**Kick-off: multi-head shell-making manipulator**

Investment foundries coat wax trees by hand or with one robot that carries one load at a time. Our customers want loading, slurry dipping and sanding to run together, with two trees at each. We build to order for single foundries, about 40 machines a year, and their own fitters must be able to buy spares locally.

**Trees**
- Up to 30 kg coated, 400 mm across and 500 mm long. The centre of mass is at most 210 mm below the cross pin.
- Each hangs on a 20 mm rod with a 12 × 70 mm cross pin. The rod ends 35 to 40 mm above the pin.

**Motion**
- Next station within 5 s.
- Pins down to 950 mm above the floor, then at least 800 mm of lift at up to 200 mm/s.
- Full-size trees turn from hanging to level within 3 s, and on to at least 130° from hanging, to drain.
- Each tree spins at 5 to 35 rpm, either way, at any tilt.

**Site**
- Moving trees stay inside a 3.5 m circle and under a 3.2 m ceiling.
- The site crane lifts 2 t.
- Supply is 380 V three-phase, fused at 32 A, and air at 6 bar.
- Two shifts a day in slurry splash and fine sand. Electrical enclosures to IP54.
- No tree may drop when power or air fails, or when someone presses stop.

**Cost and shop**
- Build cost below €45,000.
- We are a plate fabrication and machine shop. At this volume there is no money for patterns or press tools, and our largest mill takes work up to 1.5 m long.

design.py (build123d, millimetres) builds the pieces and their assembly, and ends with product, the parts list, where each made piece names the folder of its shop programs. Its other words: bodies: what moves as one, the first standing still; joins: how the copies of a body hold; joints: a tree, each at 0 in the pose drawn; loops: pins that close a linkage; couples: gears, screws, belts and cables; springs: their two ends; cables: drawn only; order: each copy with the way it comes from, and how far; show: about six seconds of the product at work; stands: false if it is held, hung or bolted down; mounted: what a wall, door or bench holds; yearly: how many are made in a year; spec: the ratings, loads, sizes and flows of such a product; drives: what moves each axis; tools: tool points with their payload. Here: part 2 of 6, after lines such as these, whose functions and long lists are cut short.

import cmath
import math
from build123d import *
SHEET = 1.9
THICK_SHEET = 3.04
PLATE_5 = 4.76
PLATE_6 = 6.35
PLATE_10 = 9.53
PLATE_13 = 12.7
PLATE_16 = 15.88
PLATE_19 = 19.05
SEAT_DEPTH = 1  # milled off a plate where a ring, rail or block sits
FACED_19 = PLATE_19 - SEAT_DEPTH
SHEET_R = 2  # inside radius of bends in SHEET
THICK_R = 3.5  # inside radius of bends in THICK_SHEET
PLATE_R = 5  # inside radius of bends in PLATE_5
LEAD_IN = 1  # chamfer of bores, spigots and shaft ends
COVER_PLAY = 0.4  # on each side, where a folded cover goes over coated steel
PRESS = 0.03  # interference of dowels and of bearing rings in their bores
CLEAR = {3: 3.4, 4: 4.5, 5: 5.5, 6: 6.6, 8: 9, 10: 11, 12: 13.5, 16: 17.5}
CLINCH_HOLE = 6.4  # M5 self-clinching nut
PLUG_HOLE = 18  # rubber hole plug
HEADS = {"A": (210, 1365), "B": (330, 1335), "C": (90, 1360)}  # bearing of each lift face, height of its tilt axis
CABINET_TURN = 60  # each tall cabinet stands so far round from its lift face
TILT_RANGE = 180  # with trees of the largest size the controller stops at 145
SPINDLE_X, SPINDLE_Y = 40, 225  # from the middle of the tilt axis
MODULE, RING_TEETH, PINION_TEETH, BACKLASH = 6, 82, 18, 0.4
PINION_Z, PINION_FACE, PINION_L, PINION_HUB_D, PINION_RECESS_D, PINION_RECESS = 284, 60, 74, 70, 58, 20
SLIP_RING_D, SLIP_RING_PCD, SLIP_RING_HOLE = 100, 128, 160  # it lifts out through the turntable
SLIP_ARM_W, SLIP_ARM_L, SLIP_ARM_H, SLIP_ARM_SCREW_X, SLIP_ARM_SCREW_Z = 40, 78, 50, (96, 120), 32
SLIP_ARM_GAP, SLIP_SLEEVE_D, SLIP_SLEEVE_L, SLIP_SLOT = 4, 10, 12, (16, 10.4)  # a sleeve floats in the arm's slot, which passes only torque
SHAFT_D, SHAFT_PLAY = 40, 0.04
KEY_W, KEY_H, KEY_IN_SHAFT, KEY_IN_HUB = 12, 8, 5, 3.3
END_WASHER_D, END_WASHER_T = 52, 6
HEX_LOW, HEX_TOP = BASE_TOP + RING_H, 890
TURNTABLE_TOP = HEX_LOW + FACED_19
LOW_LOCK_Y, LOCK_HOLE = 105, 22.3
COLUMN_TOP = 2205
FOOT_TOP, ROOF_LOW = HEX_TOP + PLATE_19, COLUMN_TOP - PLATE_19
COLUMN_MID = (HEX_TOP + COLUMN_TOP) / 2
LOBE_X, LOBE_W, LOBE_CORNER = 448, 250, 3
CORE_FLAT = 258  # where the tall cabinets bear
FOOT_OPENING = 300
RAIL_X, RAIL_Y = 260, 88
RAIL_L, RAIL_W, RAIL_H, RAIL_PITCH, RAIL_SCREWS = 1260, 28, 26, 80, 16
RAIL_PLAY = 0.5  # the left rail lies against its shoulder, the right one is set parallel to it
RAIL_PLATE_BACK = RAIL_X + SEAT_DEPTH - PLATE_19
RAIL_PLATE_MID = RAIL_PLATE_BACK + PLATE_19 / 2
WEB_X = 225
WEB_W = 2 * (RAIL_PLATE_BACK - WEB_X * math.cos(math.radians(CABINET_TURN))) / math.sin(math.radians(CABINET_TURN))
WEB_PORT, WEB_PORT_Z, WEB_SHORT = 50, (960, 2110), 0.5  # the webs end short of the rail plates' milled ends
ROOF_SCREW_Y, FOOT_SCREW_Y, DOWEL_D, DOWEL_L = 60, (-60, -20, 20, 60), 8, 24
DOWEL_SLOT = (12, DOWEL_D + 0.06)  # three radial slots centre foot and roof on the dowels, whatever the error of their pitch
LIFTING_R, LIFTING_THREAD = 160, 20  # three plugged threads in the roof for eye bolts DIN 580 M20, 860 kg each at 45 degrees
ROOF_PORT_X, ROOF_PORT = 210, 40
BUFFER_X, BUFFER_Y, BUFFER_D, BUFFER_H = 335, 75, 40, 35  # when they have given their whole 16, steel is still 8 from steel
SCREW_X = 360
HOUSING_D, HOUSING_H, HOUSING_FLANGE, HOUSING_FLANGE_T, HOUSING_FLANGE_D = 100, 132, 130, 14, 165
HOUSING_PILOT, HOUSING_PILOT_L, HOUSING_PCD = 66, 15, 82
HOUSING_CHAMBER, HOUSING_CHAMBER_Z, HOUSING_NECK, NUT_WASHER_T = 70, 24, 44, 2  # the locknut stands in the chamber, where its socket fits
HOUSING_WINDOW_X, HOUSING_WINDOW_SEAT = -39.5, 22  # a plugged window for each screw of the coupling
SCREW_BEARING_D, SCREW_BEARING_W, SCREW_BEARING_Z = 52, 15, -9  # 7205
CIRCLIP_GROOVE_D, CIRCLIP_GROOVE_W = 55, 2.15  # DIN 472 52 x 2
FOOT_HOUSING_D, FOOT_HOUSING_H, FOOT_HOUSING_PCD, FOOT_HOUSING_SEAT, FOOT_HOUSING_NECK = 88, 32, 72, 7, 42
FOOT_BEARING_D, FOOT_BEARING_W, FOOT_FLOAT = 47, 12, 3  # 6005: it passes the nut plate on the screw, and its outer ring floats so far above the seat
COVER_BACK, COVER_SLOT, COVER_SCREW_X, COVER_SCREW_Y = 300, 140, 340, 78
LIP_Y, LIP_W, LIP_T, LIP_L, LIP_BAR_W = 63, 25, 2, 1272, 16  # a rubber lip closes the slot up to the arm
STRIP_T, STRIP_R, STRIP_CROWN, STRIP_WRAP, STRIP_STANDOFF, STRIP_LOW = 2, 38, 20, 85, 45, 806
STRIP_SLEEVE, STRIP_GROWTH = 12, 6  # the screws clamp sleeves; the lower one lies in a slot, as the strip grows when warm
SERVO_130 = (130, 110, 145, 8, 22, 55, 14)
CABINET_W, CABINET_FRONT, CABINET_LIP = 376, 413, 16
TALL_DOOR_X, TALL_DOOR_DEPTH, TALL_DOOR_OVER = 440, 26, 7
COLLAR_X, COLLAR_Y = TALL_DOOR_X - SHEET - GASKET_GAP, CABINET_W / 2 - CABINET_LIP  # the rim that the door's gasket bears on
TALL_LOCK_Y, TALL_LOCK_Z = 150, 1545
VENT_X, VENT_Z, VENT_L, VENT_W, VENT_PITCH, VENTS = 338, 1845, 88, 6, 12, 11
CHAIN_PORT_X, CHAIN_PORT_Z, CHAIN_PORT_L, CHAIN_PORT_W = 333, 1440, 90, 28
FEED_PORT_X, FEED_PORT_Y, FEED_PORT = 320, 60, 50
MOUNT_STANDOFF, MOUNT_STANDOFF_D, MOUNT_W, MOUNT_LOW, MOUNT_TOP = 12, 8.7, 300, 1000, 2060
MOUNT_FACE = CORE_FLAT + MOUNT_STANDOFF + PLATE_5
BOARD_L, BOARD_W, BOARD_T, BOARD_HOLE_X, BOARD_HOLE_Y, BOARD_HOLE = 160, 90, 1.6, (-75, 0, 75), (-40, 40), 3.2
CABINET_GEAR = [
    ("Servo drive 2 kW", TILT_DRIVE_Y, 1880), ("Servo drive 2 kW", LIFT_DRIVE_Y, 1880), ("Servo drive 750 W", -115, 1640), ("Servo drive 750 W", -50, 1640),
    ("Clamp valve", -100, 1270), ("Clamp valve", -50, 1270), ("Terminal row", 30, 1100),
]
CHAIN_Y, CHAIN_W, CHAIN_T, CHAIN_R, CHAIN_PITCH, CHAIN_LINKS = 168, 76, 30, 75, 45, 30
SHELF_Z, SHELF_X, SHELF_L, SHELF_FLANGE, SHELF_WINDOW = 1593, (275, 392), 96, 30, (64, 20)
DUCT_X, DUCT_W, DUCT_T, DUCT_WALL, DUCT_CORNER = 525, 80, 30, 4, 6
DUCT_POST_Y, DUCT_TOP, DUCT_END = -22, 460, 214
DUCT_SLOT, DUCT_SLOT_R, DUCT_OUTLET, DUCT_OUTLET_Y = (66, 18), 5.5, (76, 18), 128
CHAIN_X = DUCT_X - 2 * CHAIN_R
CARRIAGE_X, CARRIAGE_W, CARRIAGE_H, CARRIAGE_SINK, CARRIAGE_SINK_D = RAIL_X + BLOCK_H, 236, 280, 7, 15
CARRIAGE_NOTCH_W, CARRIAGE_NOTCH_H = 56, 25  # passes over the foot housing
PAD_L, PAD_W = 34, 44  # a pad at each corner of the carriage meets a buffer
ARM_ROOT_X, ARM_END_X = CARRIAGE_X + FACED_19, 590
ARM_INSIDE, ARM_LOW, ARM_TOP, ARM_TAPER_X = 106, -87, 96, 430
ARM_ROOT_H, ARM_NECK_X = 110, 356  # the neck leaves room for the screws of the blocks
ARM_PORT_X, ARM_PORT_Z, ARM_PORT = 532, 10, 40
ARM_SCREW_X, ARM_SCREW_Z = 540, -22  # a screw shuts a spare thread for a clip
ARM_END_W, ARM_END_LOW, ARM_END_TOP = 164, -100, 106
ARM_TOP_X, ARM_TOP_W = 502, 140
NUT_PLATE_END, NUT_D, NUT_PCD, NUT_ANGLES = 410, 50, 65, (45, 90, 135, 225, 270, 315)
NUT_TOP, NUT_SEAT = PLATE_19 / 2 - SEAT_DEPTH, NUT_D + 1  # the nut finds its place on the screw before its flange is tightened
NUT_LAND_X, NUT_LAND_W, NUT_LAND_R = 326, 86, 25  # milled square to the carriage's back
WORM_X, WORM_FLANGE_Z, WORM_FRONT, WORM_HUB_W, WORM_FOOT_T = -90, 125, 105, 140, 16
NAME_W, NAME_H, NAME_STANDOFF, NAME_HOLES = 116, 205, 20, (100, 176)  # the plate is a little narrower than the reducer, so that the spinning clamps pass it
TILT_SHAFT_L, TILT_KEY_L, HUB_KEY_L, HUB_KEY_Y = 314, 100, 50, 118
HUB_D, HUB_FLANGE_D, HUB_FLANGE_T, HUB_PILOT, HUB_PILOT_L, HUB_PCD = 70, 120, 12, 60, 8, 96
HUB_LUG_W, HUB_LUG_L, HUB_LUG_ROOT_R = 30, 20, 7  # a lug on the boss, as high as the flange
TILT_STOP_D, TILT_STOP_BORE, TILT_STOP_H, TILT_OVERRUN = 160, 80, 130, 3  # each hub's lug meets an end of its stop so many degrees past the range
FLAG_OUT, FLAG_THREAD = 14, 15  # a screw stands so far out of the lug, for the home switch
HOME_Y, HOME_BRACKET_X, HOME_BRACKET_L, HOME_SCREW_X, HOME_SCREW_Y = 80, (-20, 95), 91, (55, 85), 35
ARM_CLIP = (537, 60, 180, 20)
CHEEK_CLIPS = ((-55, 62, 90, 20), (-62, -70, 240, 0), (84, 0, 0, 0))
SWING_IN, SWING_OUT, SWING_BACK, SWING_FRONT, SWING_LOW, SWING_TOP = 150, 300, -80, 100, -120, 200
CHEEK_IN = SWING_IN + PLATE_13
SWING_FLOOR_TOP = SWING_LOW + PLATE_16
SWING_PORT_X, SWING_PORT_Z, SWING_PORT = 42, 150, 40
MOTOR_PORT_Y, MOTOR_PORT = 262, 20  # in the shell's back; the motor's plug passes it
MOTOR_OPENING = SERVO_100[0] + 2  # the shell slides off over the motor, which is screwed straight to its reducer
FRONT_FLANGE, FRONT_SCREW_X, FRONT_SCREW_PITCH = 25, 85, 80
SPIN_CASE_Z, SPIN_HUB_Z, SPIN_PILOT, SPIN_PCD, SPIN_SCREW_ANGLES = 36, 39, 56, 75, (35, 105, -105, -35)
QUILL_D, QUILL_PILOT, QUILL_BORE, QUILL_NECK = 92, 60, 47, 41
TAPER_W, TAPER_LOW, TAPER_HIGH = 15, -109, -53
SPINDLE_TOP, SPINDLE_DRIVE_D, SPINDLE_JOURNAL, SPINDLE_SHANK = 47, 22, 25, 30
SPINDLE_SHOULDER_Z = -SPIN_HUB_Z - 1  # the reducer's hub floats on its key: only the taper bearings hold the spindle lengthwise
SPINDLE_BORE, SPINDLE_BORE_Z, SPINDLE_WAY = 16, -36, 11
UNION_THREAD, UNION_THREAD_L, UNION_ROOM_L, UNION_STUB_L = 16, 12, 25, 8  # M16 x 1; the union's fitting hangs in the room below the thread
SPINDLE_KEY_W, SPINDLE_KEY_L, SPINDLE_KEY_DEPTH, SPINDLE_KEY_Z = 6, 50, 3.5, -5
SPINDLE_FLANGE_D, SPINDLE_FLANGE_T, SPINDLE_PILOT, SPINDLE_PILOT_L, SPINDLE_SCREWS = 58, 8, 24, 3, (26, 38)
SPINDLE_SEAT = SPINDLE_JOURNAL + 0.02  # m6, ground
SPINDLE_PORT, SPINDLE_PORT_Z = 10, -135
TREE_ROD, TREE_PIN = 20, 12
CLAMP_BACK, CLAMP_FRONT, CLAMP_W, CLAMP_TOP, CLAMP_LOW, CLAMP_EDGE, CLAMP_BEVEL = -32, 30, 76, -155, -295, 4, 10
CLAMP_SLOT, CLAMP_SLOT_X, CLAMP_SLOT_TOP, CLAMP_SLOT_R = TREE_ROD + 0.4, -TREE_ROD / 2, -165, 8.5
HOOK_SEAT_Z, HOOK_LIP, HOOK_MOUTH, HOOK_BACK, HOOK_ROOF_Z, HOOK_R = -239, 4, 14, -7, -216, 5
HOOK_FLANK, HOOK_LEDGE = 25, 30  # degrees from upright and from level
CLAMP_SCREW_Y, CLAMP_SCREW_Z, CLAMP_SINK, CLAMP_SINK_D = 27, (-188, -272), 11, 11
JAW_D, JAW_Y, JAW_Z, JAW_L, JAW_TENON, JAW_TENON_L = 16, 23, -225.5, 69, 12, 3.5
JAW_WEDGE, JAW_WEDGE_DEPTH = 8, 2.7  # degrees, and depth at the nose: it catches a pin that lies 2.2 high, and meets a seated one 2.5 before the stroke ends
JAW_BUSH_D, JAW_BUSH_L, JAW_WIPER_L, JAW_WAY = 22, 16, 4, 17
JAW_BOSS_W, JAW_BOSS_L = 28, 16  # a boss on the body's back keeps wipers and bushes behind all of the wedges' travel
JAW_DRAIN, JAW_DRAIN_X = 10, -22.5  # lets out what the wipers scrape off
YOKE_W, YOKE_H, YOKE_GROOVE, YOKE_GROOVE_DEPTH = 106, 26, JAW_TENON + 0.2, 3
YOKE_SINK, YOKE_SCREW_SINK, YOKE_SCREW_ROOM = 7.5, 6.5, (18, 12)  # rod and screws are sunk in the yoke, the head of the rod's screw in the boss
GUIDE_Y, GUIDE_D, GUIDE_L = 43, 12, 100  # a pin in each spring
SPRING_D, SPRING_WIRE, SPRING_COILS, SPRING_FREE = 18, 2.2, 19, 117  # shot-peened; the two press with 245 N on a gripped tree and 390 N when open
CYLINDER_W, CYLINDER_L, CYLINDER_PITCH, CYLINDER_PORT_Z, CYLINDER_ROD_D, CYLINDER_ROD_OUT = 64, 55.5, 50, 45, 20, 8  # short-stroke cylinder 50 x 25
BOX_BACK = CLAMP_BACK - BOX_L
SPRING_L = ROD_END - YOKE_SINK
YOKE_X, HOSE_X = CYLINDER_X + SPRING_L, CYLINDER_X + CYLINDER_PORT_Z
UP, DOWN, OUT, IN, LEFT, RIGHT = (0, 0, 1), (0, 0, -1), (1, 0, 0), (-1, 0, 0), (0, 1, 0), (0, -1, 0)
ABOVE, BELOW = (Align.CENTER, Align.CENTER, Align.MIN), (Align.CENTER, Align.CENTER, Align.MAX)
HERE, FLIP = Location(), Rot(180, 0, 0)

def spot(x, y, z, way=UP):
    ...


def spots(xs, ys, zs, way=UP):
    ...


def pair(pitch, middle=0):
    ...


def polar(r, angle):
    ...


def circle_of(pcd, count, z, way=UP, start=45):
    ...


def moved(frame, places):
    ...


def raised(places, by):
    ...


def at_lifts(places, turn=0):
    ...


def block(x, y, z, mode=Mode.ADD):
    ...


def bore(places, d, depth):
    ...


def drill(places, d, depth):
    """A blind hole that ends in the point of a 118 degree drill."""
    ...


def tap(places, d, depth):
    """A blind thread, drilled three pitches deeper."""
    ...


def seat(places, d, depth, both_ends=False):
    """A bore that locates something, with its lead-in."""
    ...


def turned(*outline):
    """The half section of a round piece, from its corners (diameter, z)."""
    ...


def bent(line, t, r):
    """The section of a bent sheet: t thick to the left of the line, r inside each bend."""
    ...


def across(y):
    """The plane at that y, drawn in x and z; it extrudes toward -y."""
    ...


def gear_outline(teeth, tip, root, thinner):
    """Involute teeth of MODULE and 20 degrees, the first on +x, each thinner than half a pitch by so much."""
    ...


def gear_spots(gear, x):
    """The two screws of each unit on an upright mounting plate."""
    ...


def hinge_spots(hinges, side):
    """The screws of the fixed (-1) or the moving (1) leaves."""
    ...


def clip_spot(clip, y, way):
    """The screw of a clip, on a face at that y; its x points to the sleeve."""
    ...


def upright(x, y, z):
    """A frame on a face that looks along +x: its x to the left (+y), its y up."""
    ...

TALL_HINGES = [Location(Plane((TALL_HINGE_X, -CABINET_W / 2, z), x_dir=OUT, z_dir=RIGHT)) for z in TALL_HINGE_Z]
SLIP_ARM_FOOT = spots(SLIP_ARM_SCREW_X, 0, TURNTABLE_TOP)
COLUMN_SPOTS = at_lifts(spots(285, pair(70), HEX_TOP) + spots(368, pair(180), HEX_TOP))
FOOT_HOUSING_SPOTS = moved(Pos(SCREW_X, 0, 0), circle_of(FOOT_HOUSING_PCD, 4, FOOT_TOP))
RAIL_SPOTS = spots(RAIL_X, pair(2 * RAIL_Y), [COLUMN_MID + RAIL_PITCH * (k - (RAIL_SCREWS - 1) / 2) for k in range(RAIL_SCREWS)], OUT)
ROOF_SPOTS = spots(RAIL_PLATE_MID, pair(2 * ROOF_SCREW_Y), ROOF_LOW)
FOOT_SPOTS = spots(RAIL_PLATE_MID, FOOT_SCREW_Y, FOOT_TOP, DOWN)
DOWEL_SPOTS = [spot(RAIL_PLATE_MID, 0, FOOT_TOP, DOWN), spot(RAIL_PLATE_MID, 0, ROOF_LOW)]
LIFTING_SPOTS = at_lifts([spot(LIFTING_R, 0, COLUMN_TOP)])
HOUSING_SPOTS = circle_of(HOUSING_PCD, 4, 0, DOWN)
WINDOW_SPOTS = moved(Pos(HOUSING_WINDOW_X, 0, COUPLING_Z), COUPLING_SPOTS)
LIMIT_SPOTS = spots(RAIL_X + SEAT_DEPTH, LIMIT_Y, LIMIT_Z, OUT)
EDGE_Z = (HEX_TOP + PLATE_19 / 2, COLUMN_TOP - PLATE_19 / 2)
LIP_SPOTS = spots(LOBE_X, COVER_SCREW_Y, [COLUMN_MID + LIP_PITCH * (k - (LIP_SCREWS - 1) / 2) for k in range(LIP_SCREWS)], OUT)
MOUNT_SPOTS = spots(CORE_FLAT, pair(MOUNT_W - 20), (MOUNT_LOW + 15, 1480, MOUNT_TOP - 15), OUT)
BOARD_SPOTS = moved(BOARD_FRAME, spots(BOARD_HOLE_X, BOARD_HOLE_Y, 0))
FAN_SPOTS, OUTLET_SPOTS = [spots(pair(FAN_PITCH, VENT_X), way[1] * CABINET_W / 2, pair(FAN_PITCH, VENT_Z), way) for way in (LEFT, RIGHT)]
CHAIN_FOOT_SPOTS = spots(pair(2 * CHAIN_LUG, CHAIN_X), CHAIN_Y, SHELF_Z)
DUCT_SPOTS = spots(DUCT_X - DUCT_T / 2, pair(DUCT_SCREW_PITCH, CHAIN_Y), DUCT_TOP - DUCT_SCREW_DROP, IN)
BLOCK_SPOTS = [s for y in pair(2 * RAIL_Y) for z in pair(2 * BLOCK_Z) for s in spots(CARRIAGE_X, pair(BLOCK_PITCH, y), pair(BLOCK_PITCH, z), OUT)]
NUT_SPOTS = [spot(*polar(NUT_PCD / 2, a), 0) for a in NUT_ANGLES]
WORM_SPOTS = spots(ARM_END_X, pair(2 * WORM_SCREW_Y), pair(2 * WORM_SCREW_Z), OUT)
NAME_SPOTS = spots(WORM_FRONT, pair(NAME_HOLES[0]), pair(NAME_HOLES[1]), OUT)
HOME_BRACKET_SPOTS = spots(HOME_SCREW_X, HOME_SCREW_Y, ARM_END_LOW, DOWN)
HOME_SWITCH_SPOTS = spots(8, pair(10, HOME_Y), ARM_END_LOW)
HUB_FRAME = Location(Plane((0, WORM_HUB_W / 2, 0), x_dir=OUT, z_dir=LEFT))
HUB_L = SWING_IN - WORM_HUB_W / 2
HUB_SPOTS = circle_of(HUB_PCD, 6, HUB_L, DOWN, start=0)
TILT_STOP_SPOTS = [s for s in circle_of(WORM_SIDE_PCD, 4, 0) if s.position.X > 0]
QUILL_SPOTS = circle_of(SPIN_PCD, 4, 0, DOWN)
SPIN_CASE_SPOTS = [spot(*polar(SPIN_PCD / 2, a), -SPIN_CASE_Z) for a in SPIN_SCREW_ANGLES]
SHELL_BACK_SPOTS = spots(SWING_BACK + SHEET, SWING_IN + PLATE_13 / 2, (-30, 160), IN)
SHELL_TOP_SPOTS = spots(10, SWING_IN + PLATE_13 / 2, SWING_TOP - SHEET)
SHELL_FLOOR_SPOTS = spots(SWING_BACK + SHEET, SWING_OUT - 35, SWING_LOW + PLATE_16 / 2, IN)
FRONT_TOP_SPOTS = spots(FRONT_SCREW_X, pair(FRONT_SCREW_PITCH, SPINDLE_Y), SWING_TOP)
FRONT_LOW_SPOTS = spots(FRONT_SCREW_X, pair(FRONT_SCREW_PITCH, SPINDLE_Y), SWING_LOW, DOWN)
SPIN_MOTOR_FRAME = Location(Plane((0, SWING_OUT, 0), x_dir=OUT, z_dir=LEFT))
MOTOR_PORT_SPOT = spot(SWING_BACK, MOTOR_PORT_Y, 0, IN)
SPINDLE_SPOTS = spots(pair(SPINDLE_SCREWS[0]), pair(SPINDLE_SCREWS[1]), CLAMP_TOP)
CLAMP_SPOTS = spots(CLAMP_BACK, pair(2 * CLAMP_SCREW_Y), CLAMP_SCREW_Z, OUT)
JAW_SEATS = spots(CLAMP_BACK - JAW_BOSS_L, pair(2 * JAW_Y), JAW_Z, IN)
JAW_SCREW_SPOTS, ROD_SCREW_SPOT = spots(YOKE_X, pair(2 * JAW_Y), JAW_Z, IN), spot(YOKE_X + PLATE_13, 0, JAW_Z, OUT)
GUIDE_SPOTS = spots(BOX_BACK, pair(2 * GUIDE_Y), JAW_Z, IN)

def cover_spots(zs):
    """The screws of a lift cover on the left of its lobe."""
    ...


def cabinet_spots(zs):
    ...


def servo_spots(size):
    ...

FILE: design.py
def make_slip_ring_arm():
    x = SLIP_RING_D / 2 + SLIP_ARM_GAP
    with BuildPart() as arm:
        with BuildSketch(across(SLIP_ARM_W / 2)):
            add(bent([(x, TURNTABLE_TOP + SLIP_ARM_H), (x, TURNTABLE_TOP), (x + SLIP_ARM_L, TURNTABLE_TOP)], THICK_SHEET, THICK_R))
        extrude(amount=SLIP_ARM_W)
        bore(raised(SLIP_ARM_FOOT, THICK_SHEET), CLEAR[8], THICK_SHEET)
        with BuildSketch(Plane(upright(x, 0, TURNTABLE_TOP + SLIP_ARM_SCREW_Z))):
            SlotOverall(*SLIP_SLOT, rotation=90)
        extrude(amount=THICK_SHEET, mode=Mode.SUBTRACT)
    return arm.part


PINION_TIP_D, PINION_ROOT_D = MODULE * (PINION_TEETH + 2), MODULE * (PINION_TEETH - 2.5)
PINION_OUTSIDE = [(PINION_TIP_D, 0), (PINION_TIP_D, PINION_FACE), (PINION_HUB_D, PINION_FACE), (PINION_HUB_D, PINION_L - LEAD_IN), (PINION_HUB_D - 2 * LEAD_IN, PINION_L)]
PINION_INSIDE = [(SHAFT_D + 2 * LEAD_IN, PINION_L), (SHAFT_D, PINION_L - LEAD_IN), (SHAFT_D, PINION_RECESS), (PINION_RECESS_D, PINION_RECESS), (PINION_RECESS_D, 0)]


def make_slew_pinion():
    with BuildPart() as pinion:
        revolve(turned(*PINION_OUTSIDE, *PINION_INSIDE), Axis.Z)
        with BuildSketch() as gaps:
            Circle(PINION_TIP_D)
            add(gear_outline(PINION_TEETH, PINION_TIP_D / 2 + 0.5, PINION_ROOT_D / 2, BACKLASH), mode=Mode.SUBTRACT)
            fillet([v for v in gaps.vertices() if math.hypot(v.X, v.Y) < PINION_ROOT_D / 2 + 0.1], MODULE / 2)
        extrude(amount=PINION_FACE, mode=Mode.SUBTRACT)
        block((0, SHAFT_D / 2 + KEY_IN_HUB), pair(KEY_W), (0, PINION_L), Mode.SUBTRACT)
    return pinion.part


def make_end_washer():
    with BuildPart() as washer:
        Cylinder(END_WASHER_D / 2, END_WASHER_T, align=ABOVE)
        chamfer(washer.edges().group_by(Axis.Z)[-1], LEAD_IN)
        bore([spot(0, 0, END_WASHER_T)], CLEAR[12], END_WASHER_T)
    return washer.part


# Column

def star(z):
    """The outline of foot and roof: a lobe for each lift, a flat for each cabinet."""
    root = (CORE_FLAT - LOBE_W / 2 * math.sin(math.radians(CABINET_TURN))) / math.cos(math.radians(CABINET_TURN))
    lobe = [(root, -LOBE_W / 2), (LOBE_X, -LOBE_W / 2), (LOBE_X, LOBE_W / 2), (root, LOBE_W / 2)]
    corners = [Vector(*p).rotate(Axis.Z, bearing) for bearing, _ in HEADS.values() for p in lobe]
    with BuildSketch(Plane.XY.offset(z)) as outline:
        Polygon(*[(p.X, p.Y) for p in corners], align=None)
        fillet([v for v in outline.vertices() if math.hypot(v.X, v.Y) > LOBE_X], LOBE_CORNER)
    return outline.sketch


def tap_star_edges(z):
    left = cover_spots(z)
    right = moved(Pos(0, 0, 2 * z) * FLIP, left)
    tap(at_lifts(left + right), 5, 12)
    tap(at_lifts(spots(LOBE_X, 0, z, OUT)), 8, 16)
    tap(at_lifts(cabinet_spots(z), CABINET_TURN), 6, 14)


def dowel_slots(z):
    with BuildSketch(Plane.XY.offset(z)) as slots:
        with Locations(*at_lifts([Pos(RAIL_PLATE_MID, 0, 0)])):
            SlotOverall(*DOWEL_SLOT)
    return slots.sketch


def make_column_foot():
    with BuildPart() as foot:
        extrude(star(HEX_TOP), amount=PLATE_19)
        bore([spot(0, 0, FOOT_TOP)], FOOT_OPENING, PLATE_19)
        bore(raised(COLUMN_SPOTS, PLATE_19), CLEAR[12], PLATE_19)
        bore(at_lifts(raised(FOOT_SPOTS, PLATE_19)), CLEAR[10], PLATE_19)
        extrude(dowel_slots(HEX_TOP), amount=PLATE_19, mode=Mode.SUBTRACT)
        bore(at_lifts(FOOT_HOUSING_SPOTS), 6, PLATE_19)
        bore(at_lifts(spots(BUFFER_X, pair(2 * BUFFER_Y), FOOT_TOP)), 8, PLATE_19)
        tap_star_edges(EDGE_Z[0])
    return foot.part


def make_roof():
    with BuildPart() as roof:
        extrude(star(ROOF_LOW), amount=PLATE_19)
        seat(at_lifts([spot(SCREW_X, 0, COLUMN_TOP)]), HOUSING_PILOT, PLATE_19)
        bore(at_lifts(moved(Pos(SCREW_X, 0, ROOF_LOW), HOUSING_SPOTS)), CLEAR[8], PLATE_19)
        bore(at_lifts(raised(ROOF_SPOTS, PLATE_19)), CLEAR[10], PLATE_19)
        extrude(dowel_slots(ROOF_LOW), amount=PLATE_19, mode=Mode.SUBTRACT)
        bore(LIFTING_SPOTS, LIFTING_THREAD, PLATE_19)
        bore(at_lifts([spot(ROOF_PORT_X, 0, COLUMN_TOP)]), ROOF_PORT, PLATE_19)
        bore(at_lifts(spots(BUFFER_X, pair(2 * BUFFER_Y), COLUMN_TOP)), 8, PLATE_19)
        tap_star_edges(EDGE_Z[1])
    return roof.part


def make_rail_plate():
    front = RAIL_X + SEAT_DEPTH
    with BuildPart() as plate:
        block((RAIL_PLATE_BACK, front), pair(LOBE_W), (FOOT_TOP, ROOF_LOW))
        for side, play in ((1, 0), (-1, RAIL_PLAY)):  # the rails' seats
            block((RAIL_X, front), (side * (RAIL_Y - RAIL_W / 2 - play), side * LOBE_W), (FOOT_TOP, ROOF_LOW), Mode.SUBTRACT)
        bore(RAIL_SPOTS, 8, PLATE_19)
        bore(LIMIT_SPOTS, 12, PLATE_19)  # M12 x 1, for the limit switches
        tap(FOOT_SPOTS + ROOF_SPOTS, 10, 24)
        drill(DOWEL_SPOTS, DOWEL_D - PRESS, DOWEL_L / 2 + 2)
    return plate.part


def make_web():
    with BuildPart() as web:
        block((WEB_X - PLATE_6, WEB_X), pair(WEB_W), (FOOT_TOP + WEB_SHORT, ROOF_LOW - WEB_SHORT))
        bore(spots(WEB_X, 0, WEB_PORT_Z, OUT), WEB_PORT + 10, PLATE_6)
    return web.part


CIRCLIP_Z = SCREW_BEARING_Z - CIRCLIP_GROOVE_W
SCREW_SHOULDER_Z = SCREW_BEARING_Z + 2 * SCREW_BEARING_W
HOUSING_OUTSIDE = [
    (HOUSING_PILOT - 2 * LEAD_IN, -HOUSING_PILOT_L), (HOUSING_PILOT - SHAFT_PLAY, LEAD_IN - HOUSING_PILOT_L), (HOUSING_PILOT - SHAFT_PLAY, 0), (HOUSING_D, 0),
    (HOUSING_D, HOUSING_H - HOUSING_FLANGE_T), (HOUSING_FLANGE_D, HOUSING_H - HOUSING_FLANGE_T), (HOUSING_FLANGE_D, HOUSING_H),
]
HOUSING_TOP_BORE = [
    (SERVO_130[1] + 2 * LEAD_IN, HOUSING_H), (SERVO_130[1], HOUSING_H - LEAD_IN), (SERVO_130[1], HOUSING_H - 6), (HOUSING_CHAMBER, HOUSING_H - 6),
    (HOUSING_CHAMBER, HOUSING_CHAMBER_Z), (HOUSING_NECK, HOUSING_CHAMBER_Z),
]
HOUSING_LOW_BORE = [(SCREW_BEARING_D + 2 * LEAD_IN, -HOUSING_PILOT_L), (SCREW_BEARING_D, LEAD_IN - HOUSING_PILOT_L), (SCREW_BEARING_D, SCREW_SHOULDER_Z), (HOUSING_NECK, SCREW_SHOULDER_Z)]


def make_motor_housing():
    with BuildPart() as housing:
        revolve(turned(*HOUSING_OUTSIDE, *HOUSING_TOP_BORE, *HOUSING_LOW_BORE[::-1]), Axis.Z)
        Box(HOUSING_FLANGE, HOUSING_FLANGE, 3 * HOUSING_H, mode=Mode.INTERSECT)
        bore([spot(0, 0, SCREW_BEARING_Z)], CIRCLIP_GROOVE_D, CIRCLIP_GROOVE_W)
        bore(raised(servo_spots(SERVO_130), HOUSING_H), 8, HOUSING_FLANGE_T)
        tap(HOUSING_SPOTS, 8, 18)
        bore(raised(WINDOW_SPOTS, HOUSING_D / 2), HOUSING_WINDOW_SEAT, HOUSING_D / 2)
        bore(WINDOW_SPOTS, PLUG_HOLE, -HOUSING_WINDOW_X)
    return housing.part


FOOT_HOUSING_OUTSIDE = [(FOOT_HOUSING_D, 0), (FOOT_HOUSING_D, FOOT_HOUSING_H - LEAD_IN), (FOOT_HOUSING_D - 2 * LEAD_IN, FOOT_HOUSING_H)]
FOOT_HOUSING_INSIDE = [(FOOT_BEARING_D + 2 * LEAD_IN, FOOT_HOUSING_H), (FOOT_BEARING_D, FOOT_HOUSING_H - LEAD_IN), (FOOT_BEARING_D, FOOT_HOUSING_SEAT), (FOOT_HOUSING_NECK, FOOT_HOUSING_SEAT), (FOOT_HOUSING_NECK, 0)]


def make_foot_housing():
    with BuildPart() as housing:
        revolve(turned(*FOOT_HOUSING_OUTSIDE, *FOOT_HOUSING_INSIDE), Axis.Z)
        bore(circle_of(FOOT_HOUSING_PCD, 4, FOOT_HOUSING_H), CLEAR[6], FOOT_HOUSING_H)
    return housing.part


def make_lift_cover():
    """The left cover of a lift; turned end for end it is the right one."""
    x, y = LOBE_X + SHEET, LOBE_W / 2 + SHEET
    with BuildPart() as cover:
        with BuildSketch(Plane.XY.offset(HEX_TOP + 0.5)):
            add(bent([(x, COVER_SLOT / 2), (x, y), (COVER_BACK, y)], SHEET, SHEET_R))
        extrude(amount=COLUMN_TOP - HEX_TOP - 1)
        bore(raised(cover_spots(EDGE_Z), SHEET), CLEAR[5], SHEET)
        bore(raised(LIP_SPOTS, SHEET), CLEAR[4], SHEET)
    return cover.part


def make_lip_bar():
    """Clamps the rubber lip behind the cover's edge."""
    with BuildPart() as bar:
        with BuildSketch(Plane(upright(LOBE_X - LIP_T, COVER_SCREW_Y, COLUMN_MID))):
            RectangleRounded(LIP_BAR_W, LIP_L, 2)
        extrude(amount=-THICK_SHEET)
        bore(raised(LIP_SPOTS, -LIP_T), 4, THICK_SHEET)
    return bar.part


def make_dust_strip():
    """Cupped for stiffness; it hangs before the slot and passes through the arm."""
    x = LOBE_X + STRIP_STANDOFF + STRIP_T
    wing, edge = (STRIP_R + STRIP_T) * math.tan(math.radians(STRIP_WRAP / 2)), 4
    dx, dy = polar(wing + edge, 90 + STRIP_WRAP)
    y = STRIP_CROWN / 2 + wing
    with BuildPart() as strip:
        with BuildSketch(Plane.XY.offset(STRIP_LOW)):
            add(bent([(x + dx, -y - dy), (x, -y), (x, y), (x + dx, y + dy)], STRIP_T, STRIP_R))
        extrude(amount=COLUMN_TOP - STRIP_LOW)
        bore([spot(x, 0, EDGE_Z[1], OUT)], STRIP_SLEEVE + 0.5, STRIP_T)
        with BuildSketch(Plane(upright(x, 0, EDGE_Z[0]))):
            SlotCenterToCenter(STRIP_GROWTH, STRIP_SLEEVE + 0.5, rotation=90)
        extrude(amount=-STRIP_T, mode=Mode.SUBTRACT)
    return strip.part


# Tall cabinet

CABINET_SIDE = [(COLLAR_X, COLLAR_Y), (CABINET_FRONT, COLLAR_Y), (CABINET_FRONT, CABINET_W / 2), (CORE_FLAT, CABINET_W / 2)]
CABINET_LINE = CABINET_SIDE + [(x, -y) for x, y in CABINET_SIDE[::-1]]


def make_cabinet():
    with BuildPart() as cabinet:
        with BuildSketch(Plane.XY.offset(HEX_TOP)):
            add(bent(CABINET_LINE, SHEET, SHEET_R))
        extrude(amount=COLUMN_TOP - HEX_TOP)
        with BuildSketch(across(CABINET_W / 2)):
            with Locations((VENT_X, VENT_Z)):
                with GridLocations(0, VENT_PITCH, 1, VENTS):
                    SlotOverall(VENT_L, VENT_W)
        extrude(amount=CABINET_W, mode=Mode.SUBTRACT)
        with BuildSketch(across(SHEET - CABINET_W / 2)):
            with Locations((CHAIN_PORT_X, CHAIN_PORT_Z)):
                SlotOverall(CHAIN_PORT_L, CHAIN_PORT_W)
        extrude(amount=SHEET, mode=Mode.SUBTRACT)
        bore(spots(CORE_FLAT + SHEET, 0, WEB_PORT_Z, OUT), WEB_PORT, SHEET)
        bore(raised(cabinet_spots(EDGE_Z), SHEET), CLEAR[6], SHEET)
        bore(raised(MOUNT_SPOTS, SHEET), MOUNT_STANDOFF_D, SHEET)
        bore(hinge_spots(TALL_HINGES, -1), CLINCH_HOLE, SHEET)
        bore(FAN_SPOTS + OUTLET_SPOTS, CLEAR[4], SHEET)
    return cabinet.part


def cabinet_end(z):
    """Its tongue closes the rim for the door's gasket."""
    with BuildSketch(Plane.XY.offset(z)) as outline:
        with Locations(((CORE_FLAT + CABINET_FRONT) / 2, 0)):
            RectangleRounded(CABINET_FRONT - CORE_FLAT - 2 * SHEET, CABINET_W - 2 * SHEET, SHEET_R + 0.5)
        with Locations((COLLAR_X, 0)):
            Rectangle(COLLAR_X - FEED_PORT_X, 2 * (COLLAR_Y - SHEET), align=(Align.MAX, Align.CENTER))
        fillet([v for v in outline.vertices() if abs(abs(v.Y) - COLLAR_Y + SHEET) < 0.01 and v.X < CABINET_FRONT], SHEET + SHEET_R - 0.5)
    return outline.sketch


def make_cabinet_floor():
    with BuildPart() as floor:
        extrude(cabinet_end(HEX_TOP), amount=SHEET)
        bore([spot(FEED_PORT_X, FEED_PORT_Y, HEX_TOP + SHEET)], FEED_PORT, SHEET)
    return floor.part


def make_cabinet_top():
    with BuildPart() as top:
        extrude(cabinet_end(COLUMN_TOP), amount=-SHEET)
    return top.part


def make_tall_door():
    """A pan: the sides are folded first, top and bottom between them."""
    rim, half, bend = TALL_DOOR_X - TALL_DOOR_DEPTH, CABINET_W / 2, SHEET + SHEET_R
    low, top = HEX_TOP - TALL_DOOR_OVER, COLUMN_TOP + TALL_DOOR_OVER
    with BuildPart() as door:
        with BuildSketch(Plane.XY.offset(low + bend)):
            add(bent([(rim, -half), (TALL_DOOR_X, -half), (TALL_DOOR_X, half), (rim, half)], SHEET, SHEET_R))
        extrude(amount=top - low - 2 * bend)
        with BuildSketch(across(half - bend)):
            add(bent([(rim, low), (TALL_DOOR_X, low), (TALL_DOOR_X, top), (rim, top)], SHEET, SHEET_R))
        extrude(amount=CABINET_W - 2 * bend)
        bore([spot(TALL_DOOR_X, TALL_LOCK_Y, TALL_LOCK_Z, OUT)], LOCK_HOLE, SHEET)
        bore(hinge_spots(TALL_HINGES, 1), CLINCH_HOLE, SHEET)
    return door.part


def make_mounting_plate():
    with BuildPart() as plate:
        with BuildSketch(Plane(upright(MOUNT_FACE, 0, (MOUNT_LOW + MOUNT_TOP) / 2))):
            RectangleRounded(MOUNT_W, MOUNT_TOP - MOUNT_LOW, 4)
        extrude(amount=-PLATE_5)
        bore(raised(MOUNT_SPOTS, MOUNT_FACE - CORE_FLAT), CLEAR[6], PLATE_5)
        bore(gear_spots(CABINET_GEAR, MOUNT_FACE), 4, PLATE_5)
        bore(BOARD_SPOTS, 3, PLATE_5)
    return plate.part


def make_output_board():
    """Switches the two clamp valves and the brakes of lift and tilt."""
    with BuildPart() as board:
        with BuildSketch():
            Rectangle(BOARD_L, BOARD_W)
            with Locations(*spots(BOARD_HOLE_X, BOARD_HOLE_Y, 0)):
                Circle(BOARD_HOLE / 2, mode=Mode.SUBTRACT)
        extrude(amount=BOARD_T)
    return board.part


def make_chain_shelf():
    side, to_lift = -CABINET_W / 2, Rot(0, 0, -CABINET_TURN)
    with BuildPart() as shelf:
        with BuildSketch(Plane.YZ.offset(SHELF_X[0])):
            add(bent([(side, SHELF_Z - SHELF_FLANGE), (side, SHELF_Z), (side - SHELF_L, SHELF_Z)], PLATE_5, PLATE_R))
        extrude(amount=SHELF_X[1] - SHELF_X[0])
        with Locations(to_lift * Pos(CHAIN_X, LOBE_W / 2 + SHEET + 2, SHELF_Z)):  # the corner clears the lift cover
            Box(2 * SHELF_L, SHELF_L, 3 * PLATE_5, align=(Align.CENTER, Align.MAX, Align.CENTER), mode=Mode.SUBTRACT)
        with BuildSketch(Plane(to_lift * Pos(CHAIN_X, CHAIN_Y, SHELF_Z))):
            RectangleRounded(*SHELF_WINDOW[::-1], 3)
        extrude(amount=-PLATE_5, mode=Mode.SUBTRACT)
        bore(moved(to_lift, CHAIN_FOOT_SPOTS), 4, PLATE_5)
    return shelf.part


# Carriage

def make_carriage_plate():
    with BuildPart() as plate:
        with BuildSketch(Plane.YZ.offset(CARRIAGE_X)):
            RectangleRounded(CARRIAGE_W, CARRIAGE_H, 6)
            with Locations((0, -CARRIAGE_H / 2)):
                RectangleRounded(CARRIAGE_NOTCH_W, 2 * CARRIAGE_NOTCH_H, 6, mode=Mode.SUBTRACT)
        extrude(amount=FACED_19)
        bore(raised(BLOCK_SPOTS, FACED_19), CLEAR[8], FACED_19)
        bore(raised(BLOCK_SPOTS, FACED_19), CARRIAGE_SINK_D, CARRIAGE_SINK)
    return plate.part


def make_stop_pad():
    with BuildPart() as pad:
        with BuildSketch() as outline:
            Rectangle(PAD_L, PAD_W, align=(Align.MIN, Align.CENTER))
            fillet(outline.vertices().group_by(Axis.X)[-1], 6)
        extrude(amount=PLATE_13)
    return pad.part

def make_arm_side():
    end, neck = ARM_END_X - PLATE_16, [(ARM_ROOT_X, ARM_ROOT_H / 2), (ARM_NECK_X, ARM_ROOT_H / 2)]
    with BuildPart() as side:
        with BuildSketch(across(PLATE_10 / 2)):
            Polygon(*[(x, -z) for x, z in neck], (ARM_TAPER_X, ARM_LOW), (end, ARM_LOW), (end, ARM_TOP), (ARM_TAPER_X, ARM_TOP), *neck[::-1], align=None)
            with Locations((ARM_PORT_X, ARM_PORT_Z)):
                Circle(ARM_PORT / 2, mode=Mode.SUBTRACT)
        extrude(amount=PLATE_10)
        bore([clip_spot(ARM_CLIP, PLATE_10 / 2, LEFT), spot(ARM_SCREW_X, PLATE_10 / 2, ARM_SCREW_Z, LEFT)], 5, PLATE_10)
    return side.part


def make_nut_plate():
    with BuildPart() as plate:
        block((ARM_ROOT_X, NUT_PLATE_END), pair(ARM_INSIDE), pair(PLATE_19))
        with BuildSketch(Plane.XY.offset(NUT_TOP)):
            with Locations((NUT_LAND_X, 0)):
                RectangleRounded(NUT_PLATE_END, NUT_LAND_W, NUT_LAND_R, align=(Align.MIN, Align.CENTER))
        extrude(amount=SEAT_DEPTH, mode=Mode.SUBTRACT)
        seat([spot(SCREW_X, 0, NUT_TOP)], NUT_SEAT, PLATE_19)
        bore(moved(Pos(SCREW_X, 0, NUT_TOP), NUT_SPOTS), 8, PLATE_19)
    return plate.part


def make_arm_end():
    with BuildPart() as end:
        with BuildSketch(Plane(upright(ARM_END_X, 0, (ARM_END_LOW + ARM_END_TOP) / 2))):
            RectangleRounded(ARM_END_W, ARM_END_TOP - ARM_END_LOW, 6)
        extrude(amount=-PLATE_16)
        bore(WORM_SPOTS, 10, PLATE_16)
    return end.part


def make_arm_top():
    with BuildPart() as top:
        block((ARM_TOP_X, ARM_END_X - PLATE_16), pair(ARM_TOP_W), (ARM_TOP, ARM_TOP + PLATE_6))
        with BuildSketch(Plane.XY.offset(ARM_TOP)):
            with Locations((DUCT_X, DUCT_POST_Y)):
                RectangleRounded(DUCT_T - 2 * DUCT_WALL, DUCT_W - 2 * DUCT_WALL, DUCT_CORNER - DUCT_WALL)
        extrude(amount=PLATE_6, mode=Mode.SUBTRACT)
    return top.part


DUCT_KNEE = (DUCT_X, DUCT_POST_Y, DUCT_TOP - DUCT_W / 2)
DUCT_MITRE = Plane(DUCT_KNEE, z_dir=(0, 1, 1))


def tube_section(plane, w, h, wall, corner):
    with BuildSketch(plane) as section:
        RectangleRounded(w, h, corner)
        if corner > wall:
            RectangleRounded(w - 2 * wall, h - 2 * wall, corner - wall, mode=Mode.SUBTRACT)
        else:
            Rectangle(w - 2 * wall, h - 2 * wall, mode=Mode.SUBTRACT)
    return section.sketch


def make_duct_post():
    with BuildPart() as post:
        extrude(tube_section(Plane((DUCT_X, DUCT_POST_Y, ARM_TOP + PLATE_6)), DUCT_T, DUCT_W, DUCT_WALL, DUCT_CORNER), amount=DUCT_TOP)
        split(bisect_by=DUCT_MITRE, keep=Keep.BOTTOM)
    return post.part


def make_duct_arm():
    with BuildPart() as arm:
        extrude(tube_section(Plane((DUCT_X, DUCT_END, DUCT_KNEE[2]), x_dir=OUT, z_dir=RIGHT), DUCT_T, DUCT_W, DUCT_WALL, DUCT_CORNER), amount=DUCT_END + DUCT_W)
        split(bisect_by=DUCT_MITRE, keep=Keep.TOP)
        with BuildSketch(Plane((DUCT_X, CHAIN_Y, DUCT_TOP))):
            RectangleRounded(*DUCT_SLOT[::-1], DUCT_SLOT_R)
        extrude(amount=-DUCT_WALL, mode=Mode.SUBTRACT)
        with BuildSketch(Plane(upright(DUCT_X + DUCT_T / 2, DUCT_OUTLET_Y, DUCT_KNEE[2]))):
            SlotOverall(*DUCT_OUTLET)
        extrude(amount=-DUCT_WALL, mode=Mode.SUBTRACT)
        bore(DUCT_SPOTS, 4, DUCT_WALL)
    return arm.part


# Head

def keyway(plane, length, width):
    with BuildSketch(plane) as slot:
        SlotOverall(length, width, rotation=90)
    return slot.sketch


TILT_KEYS = ((0, TILT_KEY_L), (-HUB_KEY_Y, HUB_KEY_L), (HUB_KEY_Y, HUB_KEY_L))


def make_tilt_shaft():
    with BuildPart() as shaft:
        Cylinder((SHAFT_D - SHAFT_PLAY) / 2, TILT_SHAFT_L)
        chamfer(shaft.edges().filter_by(GeomType.CIRCLE), LEAD_IN)
        for z, length in TILT_KEYS:
            extrude(keyway(Plane(upright(SHAFT_D / 2, 0, z)), length, KEY_W), amount=-KEY_IN_SHAFT, mode=Mode.SUBTRACT)
        tap([spot(0, 0, TILT_SHAFT_L / 2), spot(0, 0, -TILT_SHAFT_L / 2, DOWN)], 12, 28)
    return shaft.part


HUB_END = HUB_L + HUB_PILOT_L
HUB_BOSS = [(HUB_D, HUB_LUG_L), (HUB_D, HUB_L - HUB_FLANGE_T), (HUB_FLANGE_D - 2 * LEAD_IN, HUB_L - HUB_FLANGE_T), (HUB_FLANGE_D, HUB_L - HUB_FLANGE_T + LEAD_IN)]
HUB_NOSE = [(HUB_PILOT - 2 * LEAD_IN, HUB_END), (HUB_PILOT - SHAFT_PLAY, HUB_END - LEAD_IN), (HUB_PILOT - SHAFT_PLAY, HUB_L), (HUB_FLANGE_D, HUB_L)]
HUB_BORE = [(SHAFT_D + 2 * LEAD_IN, 0), (SHAFT_D, LEAD_IN), (SHAFT_D, HUB_END)]
FLAG_SPOT = spot(0, HUB_FLANGE_D / 2, HOME_Y - WORM_HUB_W / 2, LEFT)


def hub_lug_outline():
    with BuildSketch() as outline:
        Rectangle(HUB_LUG_W, HUB_FLANGE_D, align=(Align.CENTER, Align.MIN))
        Circle(HUB_FLANGE_D / 2, mode=Mode.INTERSECT)
        Circle(HUB_D / 2)
        fillet(outline.vertices().sort_by_distance((0, HUB_D / 2, 0))[:2], HUB_LUG_ROOT_R)
    return outline.sketch


def make_hub():
    with BuildPart() as hub:
        extrude(hub_lug_outline(), amount=HUB_LUG_L)
        chamfer(hub.edges().group_by(Axis.Z)[0], LEAD_IN)
        revolve(turned((0, HUB_LUG_L), *HUB_BOSS, *HUB_NOSE[::-1], (0, HUB_END)), Axis.Z)
        revolve(turned((0, 0), *HUB_BORE, (0, HUB_END)), Axis.Z, mode=Mode.SUBTRACT)
        block((0, SHAFT_D / 2 + KEY_IN_HUB), pair(KEY_W), (0, HUB_END), Mode.SUBTRACT)
        bore(raised(HUB_SPOTS, HUB_FLANGE_T), CLEAR[8], HUB_FLANGE_T)
        tap([FLAG_SPOT], 6, FLAG_THREAD)
    return hub.part


def make_tilt_stop():
    """A sector on the reducer's side; at either end the flank of the hub's lug meets it flat."""
    with BuildPart() as stop:
        with BuildSketch() as outline:
            Circle(TILT_STOP_D / 2)
            Circle(TILT_STOP_BORE / 2, mode=Mode.SUBTRACT)
            Rectangle(TILT_STOP_D, TILT_STOP_H, align=(Align.MIN, Align.CENTER), mode=Mode.INTERSECT)
            with Locations(*[Rot(0, 0, angle) for angle in pair(TILT_RANGE + 2 * TILT_OVERRUN, 180)]):
                Rectangle(TILT_STOP_D, HUB_LUG_W, align=(Align.MIN, Align.CENTER), mode=Mode.SUBTRACT)
            fillet([v for v in outline.vertices() if abs(v.Y) > 1], 2)
        extrude(amount=PLATE_16)
        bore(raised(TILT_STOP_SPOTS, PLATE_16), CLEAR[10], PLATE_16)
    return stop.part


def make_name_plate():
    with BuildPart() as plate:
        with BuildSketch(Plane.YZ.offset(WORM_FRONT + NAME_STANDOFF)):
            RectangleRounded(NAME_W, NAME_H, 3)
        extrude(amount=SHEET)
        bore(raised(NAME_SPOTS, NAME_STANDOFF + SHEET), CLEAR[5], SHEET)
    return plate.part


def make_home_bracket():
    (back, front), neck, inner = HOME_BRACKET_X, HOME_SCREW_X[0] - 12, HOME_SCREW_Y - 12
    with BuildPart() as bracket:
        with BuildSketch(Plane.XY.offset(ARM_END_LOW)) as outline:
            Polygon((neck, inner), (front, inner), (front, HOME_SCREW_Y + 12), (neck, HOME_BRACKET_L), (back, HOME_BRACKET_L), (back, HOME_Y - 14), (neck, HOME_Y - 14), align=None)
            fillet(outline.vertices(), 4)
        extrude(amount=-PLATE_5)
        bore(raised(HOME_BRACKET_SPOTS, PLATE_5), CLEAR[6], PLATE_5)
        bore(HOME_SWITCH_SPOTS, 3, PLATE_5)
    return bracket.part


def make_cheek():
    """The inner side of a swing housing, left or right."""
    with BuildPart() as cheek:
        block((SWING_BACK + SHEET, SWING_FRONT - SHEET), (SWING_IN, CHEEK_IN), (SWING_LOW, SWING_TOP - SHEET))
        fillet(cheek.edges().filter_by(Axis.Y).group_by(Axis.X)[-1], SHEET_R + 1)
        seat([spot(0, CHEEK_IN, 0, LEFT)], HUB_PILOT, PLATE_13, both_ends=True)
        bore([spot(SWING_PORT_X, CHEEK_IN, SWING_PORT_Z, LEFT)], SWING_PORT, PLATE_13)
        bore(moved(HUB_FRAME, HUB_SPOTS), 8, PLATE_13)
        bore([clip_spot(clip, SWING_IN, RIGHT) for clip in CHEEK_CLIPS], 5, PLATE_13)
        tap(SHELL_BACK_SPOTS + SHELL_TOP_SPOTS, 5, 12)
    return cheek.part


def make_swing_floor():
    with BuildPart() as floor:
        block((SWING_BACK + SHEET, SWING_FRONT - SHEET - SHEET_R - 0.5), (CHEEK_IN, SWING_OUT - SHEET), (SWING_LOW, SWING_FLOOR_TOP))
        fillet(floor.edges().filter_by(Axis.Z).group_by(Axis.Y)[-1], SHEET_R + 1)
        seat([spot(SPINDLE_X, SPINDLE_Y, SWING_FLOOR_TOP)], QUILL_PILOT, PLATE_16, both_ends=True)
        bore(moved(Pos(SPINDLE_X, SPINDLE_Y, SWING_LOW), QUILL_SPOTS), CLEAR[8], PLATE_16)
        bore(FRONT_LOW_SPOTS, 5, PLATE_16)
        tap(SHELL_FLOOR_SPOTS, 5, 12)
    return floor.part


def make_left_shell():
    """Outer side, back and top of a swing housing."""
    bend, front = SHEET + SHEET_R, SWING_FRONT - SHEET - SHEET_R
    with BuildPart() as shell:
        with BuildSketch(Plane.XY.offset(SWING_LOW)):
            add(bent([(front, SWING_OUT), (SWING_BACK, SWING_OUT), (SWING_BACK, SWING_IN)], SHEET, SHEET_R))
        extrude(amount=SWING_TOP - SWING_LOW - bend)
        with BuildSketch(Plane.YZ.offset(SWING_BACK + bend)):
            add(bent([(SWING_OUT, 0), (SWING_OUT, SWING_TOP), (SWING_IN, SWING_TOP)], SHEET, SHEET_R))
        extrude(amount=front - SWING_BACK - bend)
        block((front, SWING_FRONT - SHEET - 0.2), (SWING_OUT - SHEET, SWING_OUT), (SWING_LOW + SHEET_R, SWING_TOP - 2 * bend))
        with BuildSketch(Plane(SPIN_MOTOR_FRAME)):
            RectangleRounded(MOTOR_OPENING, MOTOR_OPENING, 2)
        extrude(amount=-SHEET, mode=Mode.SUBTRACT)
        bore([MOTOR_PORT_SPOT], MOTOR_PORT, SHEET)
        bore(raised(SHELL_BACK_SPOTS + SHELL_TOP_SPOTS + SHELL_FLOOR_SPOTS, SHEET), CLEAR[5], SHEET)
        bore(FRONT_TOP_SPOTS, CLINCH_HOLE, SHEET)
    return shell.part


def make_right_shell():
    with BuildPart() as shell:
        add(make_left_shell())
        mirror(about=Plane.XZ, mode=Mode.REPLACE)
    return shell.part


def make_front_cover():
    """Comes off to reach the rotary union, the upper locknut and the reducer."""
    low, top, rim = SWING_LOW - COVER_PLAY - SHEET, SWING_TOP + COVER_PLAY + SHEET, SWING_FRONT - FRONT_FLANGE
    with BuildPart() as cover:
        with BuildSketch(across(SWING_OUT)):
            add(bent([(rim, low), (SWING_FRONT, low), (SWING_FRONT, top), (rim, top)], SHEET, SHEET_R))
        extrude(amount=SWING_OUT - SWING_IN)
        bore(raised(FRONT_TOP_SPOTS + FRONT_LOW_SPOTS, COVER_PLAY + SHEET), CLEAR[5], SHEET)
    return cover.part


QUILL_NOSE = [(QUILL_PILOT - 2 * LEAD_IN, SWING_LOW), (QUILL_PILOT - SHAFT_PLAY, SWING_LOW + LEAD_IN), (QUILL_PILOT - SHAFT_PLAY, SWING_FLOOR_TOP), (QUILL_D, SWING_FLOOR_TOP), (QUILL_D, -SPIN_CASE_Z)]
QUILL_TOP_BORE = [  # wide down to the locknut, for its socket
    (SPIN_PILOT + LEAD_IN, -SPIN_CASE_Z), (SPIN_PILOT, -SPIN_CASE_Z - LEAD_IN / 2), (SPIN_PILOT, TAPER_HIGH - 1), (QUILL_BORE + 2 * LEAD_IN, TAPER_HIGH - 1),
    (QUILL_BORE - PRESS, TAPER_HIGH - 1 - LEAD_IN), (QUILL_BORE - PRESS, TAPER_HIGH - TAPER_W), (QUILL_NECK, TAPER_HIGH - TAPER_W),
]
QUILL_LOW_BORE = [(QUILL_BORE + 2 * LEAD_IN, SWING_LOW), (QUILL_BORE - PRESS, SWING_LOW + LEAD_IN), (QUILL_BORE - PRESS, TAPER_LOW + TAPER_W), (QUILL_NECK, TAPER_LOW + TAPER_W)]


def make_spindle_housing():
    with BuildPart() as housing:
        revolve(turned(*QUILL_NOSE, *QUILL_TOP_BORE, *QUILL_LOW_BORE[::-1]), Axis.Z)
        tap(moved(Pos(0, 0, SWING_FLOOR_TOP), QUILL_SPOTS) + SPIN_CASE_SPOTS, 8, 20)
    return housing.part


SPINDLE_LOW, SPINDLE_FLANGE_TOP = CLAMP_TOP - SPINDLE_PILOT_L, CLAMP_TOP + SPINDLE_FLANGE_T
SPINDLE_STEM = [
    (SPINDLE_DRIVE_D - 2 * LEAD_IN, SPINDLE_TOP), (SPINDLE_DRIVE_D - SHAFT_PLAY, SPINDLE_TOP - LEAD_IN),
    (SPINDLE_DRIVE_D - SHAFT_PLAY, SPINDLE_SHOULDER_Z), (SPINDLE_JOURNAL - LEAD_IN, SPINDLE_SHOULDER_Z), (SPINDLE_JOURNAL, SPINDLE_SHOULDER_Z - LEAD_IN),
    (SPINDLE_JOURNAL, TAPER_LOW + TAPER_W + 5), (SPINDLE_SEAT, TAPER_LOW + TAPER_W + 4), (SPINDLE_SEAT, TAPER_LOW),
    (SPINDLE_SHANK - LEAD_IN, TAPER_LOW), (SPINDLE_SHANK, TAPER_LOW - 1.5), (SPINDLE_SHANK, SPINDLE_FLANGE_TOP), (SPINDLE_FLANGE_D, SPINDLE_FLANGE_TOP),
]
SPINDLE_NOSE = [(SPINDLE_PILOT - LEAD_IN, SPINDLE_LOW), (SPINDLE_PILOT - SHAFT_PLAY, SPINDLE_LOW + LEAD_IN / 2), (SPINDLE_PILOT - SHAFT_PLAY, CLAMP_TOP), (SPINDLE_FLANGE_D, CLAMP_TOP)]


def make_spindle():
    """Hollow for the clamp's hose and lead; threads M25 x 1.5 outside, M16 x 1 inside."""
    with BuildPart() as spindle:
        revolve(turned(*SPINDLE_STEM, *SPINDLE_NOSE[::-1], (SPINDLE_WAY, SPINDLE_LOW), (SPINDLE_WAY, SPINDLE_TOP)), Axis.Z)
        drill([spot(0, 0, SPINDLE_LOW, DOWN)], SPINDLE_BORE, SPINDLE_BORE_Z - SPINDLE_LOW)
        drill([spot(0, 0, SPINDLE_TOP)], UNION_THREAD - 1, UNION_ROOM_L)
        bore([spot(0, 0, SPINDLE_TOP)], UNION_THREAD, UNION_THREAD_L)
        extrude(keyway(Plane(upright(SPINDLE_DRIVE_D / 2, 0, SPINDLE_KEY_Z)), SPINDLE_KEY_L, SPINDLE_KEY_W), amount=-SPINDLE_KEY_DEPTH, mode=Mode.SUBTRACT)
        bore(raised(SPINDLE_SPOTS, SPINDLE_FLANGE_T), CLEAR[6], SPINDLE_FLANGE_T)
        bore([spot(-SPINDLE_SHANK / 2, 0, SPINDLE_PORT_Z, IN)], SPINDLE_PORT, SPINDLE_SHANK / 2)
    return spindle.part


# Clamp

def hook_outline():
    """The cross pin slides down the ledge and onto the flank, which draws the rod against the floor of its slot."""
    flank, ledge, out = math.radians(HOOK_FLANK), math.radians(HOOK_LEDGE), CLAMP_FRONT + 20
    lip_x, lip_z = TREE_PIN / 2 / math.cos(flank) + HOOK_LIP * math.tan(flank), HOOK_SEAT_Z + HOOK_LIP
    low = lip_z + (out - lip_x) * math.tan(ledge)
    top = low + HOOK_MOUTH / math.cos(ledge)
    with BuildSketch() as hook:
        Polygon(
            (HOOK_BACK, lip_z - (lip_x - HOOK_BACK) / math.tan(flank)), (lip_x, lip_z), (out, low), (out, top),
            (out - (top - HOOK_ROOF_Z) / math.tan(ledge), HOOK_ROOF_Z), (HOOK_BACK, HOOK_ROOF_Z), align=None,
        )
        fillet([v for v in hook.vertices() if v.X < CLAMP_FRONT], HOOK_R)
    return hook.sketch


def make_clamp_body():
    low = CLAMP_LOW - CLAMP_SLOT
    with BuildPart() as body:
        block((CLAMP_BACK, CLAMP_FRONT), pair(CLAMP_W), (CLAMP_LOW, CLAMP_TOP))
        chamfer(body.edges().filter_by(Axis.Z).group_by(Axis.X)[-1], CLAMP_EDGE)
        with BuildSketch(Plane(upright(CLAMP_FRONT, 0, (low + CLAMP_SLOT_TOP) / 2))):  # slot for the rod
            RectangleRounded(CLAMP_SLOT, CLAMP_SLOT_TOP - low, CLAMP_SLOT_R)
        extrude(amount=CLAMP_SLOT_X - CLAMP_FRONT, mode=Mode.SUBTRACT)
        with BuildSketch(across(CLAMP_W / 2)):
            add(hook_outline())
            Polygon((CLAMP_FRONT - CLAMP_BEVEL, CLAMP_LOW), (CLAMP_FRONT, CLAMP_LOW), (CLAMP_FRONT, CLAMP_LOW + CLAMP_BEVEL), align=None)
        extrude(amount=CLAMP_W, mode=Mode.SUBTRACT)
        with BuildSketch(Plane(upright(CLAMP_BACK, 0, JAW_Z))):
            SlotCenterToCenter(2 * JAW_Y, JAW_BOSS_W)
        extrude(amount=-JAW_BOSS_L)
        bore(JAW_SEATS, JAW_WAY, CLAMP_FRONT - CLAMP_BACK + JAW_BOSS_L)  # right through, so that the jaws push slurry out
        seat(JAW_SEATS, JAW_BUSH_D, JAW_BUSH_L + JAW_WIPER_L)
        bore([spot(CLAMP_BACK - JAW_BOSS_L, 0, JAW_Z, IN)], *YOKE_SCREW_ROOM)
        bore([spot(JAW_DRAIN_X, CLAMP_W / 2, JAW_Z, LEFT)], JAW_DRAIN, CLAMP_W)
        seat([spot(0, 0, CLAMP_TOP)], SPINDLE_PILOT, SPINDLE_PILOT_L + 0.5)
        tap(SPINDLE_SPOTS, 6, 12)
        bore(raised(CLAMP_SPOTS, CLAMP_FRONT - CLAMP_BACK), CLEAR[6], CLAMP_FRONT - CLAMP_BACK)
        bore(raised(CLAMP_SPOTS, CLAMP_FRONT - CLAMP_BACK), CLAMP_SINK_D, CLAMP_SINK)
    return body.part


JAW_GROUND = JAW_D - SHAFT_PLAY
JAW_OUTSIDE = [(JAW_GROUND - 2 * LEAD_IN, JAW_L), (JAW_GROUND, JAW_L - LEAD_IN), (JAW_GROUND, 0)]
JAW_FLAT = [(JAW_D / 2 - JAW_WEDGE_DEPTH, JAW_L), (JAW_D / 2, JAW_L - JAW_WEDGE_DEPTH / math.tan(math.radians(JAW_WEDGE)))]


def make_jaw():
    """A round bolt with a wedge at its nose; the tenon keeps the wedge facing the cross pin."""
    with BuildPart() as jaw:
        revolve(turned((0, JAW_L), *JAW_OUTSIDE, (0, 0)), Axis.Z)
        with BuildSketch(across(JAW_D / 2)):
            Polygon(*JAW_FLAT, (JAW_D / 2, JAW_L), align=None)
        extrude(amount=JAW_D, mode=Mode.SUBTRACT)
        for side in (-1, 1):
            block(pair(JAW_D), (side * JAW_TENON / 2, side * JAW_D), (0, JAW_TENON_L), Mode.SUBTRACT)
        tap([spot(0, 0, 0, DOWN)], 6, 13)
    return jaw.part


def make_jaw_yoke():
    front = YOKE_X + PLATE_13
    with BuildPart() as yoke:
        with BuildSketch(Plane(upright(YOKE_X, 0, JAW_Z))):
            RectangleRounded(YOKE_W, YOKE_H, 3)
        extrude(amount=PLATE_13)
        with BuildSketch(Plane(upright(YOKE_X, 0, JAW_Z - YOKE_H / 2))):  # the cylinder's rod slides in from below
            SlotCenterToCenter(YOKE_H, CYLINDER_ROD_D + 0.4, rotation=90)
        extrude(amount=YOKE_SINK, mode=Mode.SUBTRACT)
        for y in pair(2 * JAW_Y):
            block((front - YOKE_GROOVE_DEPTH, front), pair(YOKE_GROOVE, y), pair(YOKE_H, JAW_Z), Mode.SUBTRACT)
        bore(JAW_SCREW_SPOTS, CLEAR[6], PLATE_13)
        bore(JAW_SCREW_SPOTS, CLAMP_SINK_D, YOKE_SCREW_SINK)
        bore([ROD_SCREW_SPOT], CLEAR[10], PLATE_13)
        bore(raised(GUIDE_SPOTS, BOX_BACK - YOKE_X), GUIDE_D + 1, PLATE_13)
    return yoke.part


def make_clamp_spring():
    with BuildPart() as spring:
        Cylinder(SPRING_D / 2, SPRING_L, align=ABOVE)
        Cylinder(SPRING_D / 2 - SPRING_WIRE, SPRING_L, align=ABOVE, mode=Mode.SUBTRACT)
    return spring.part
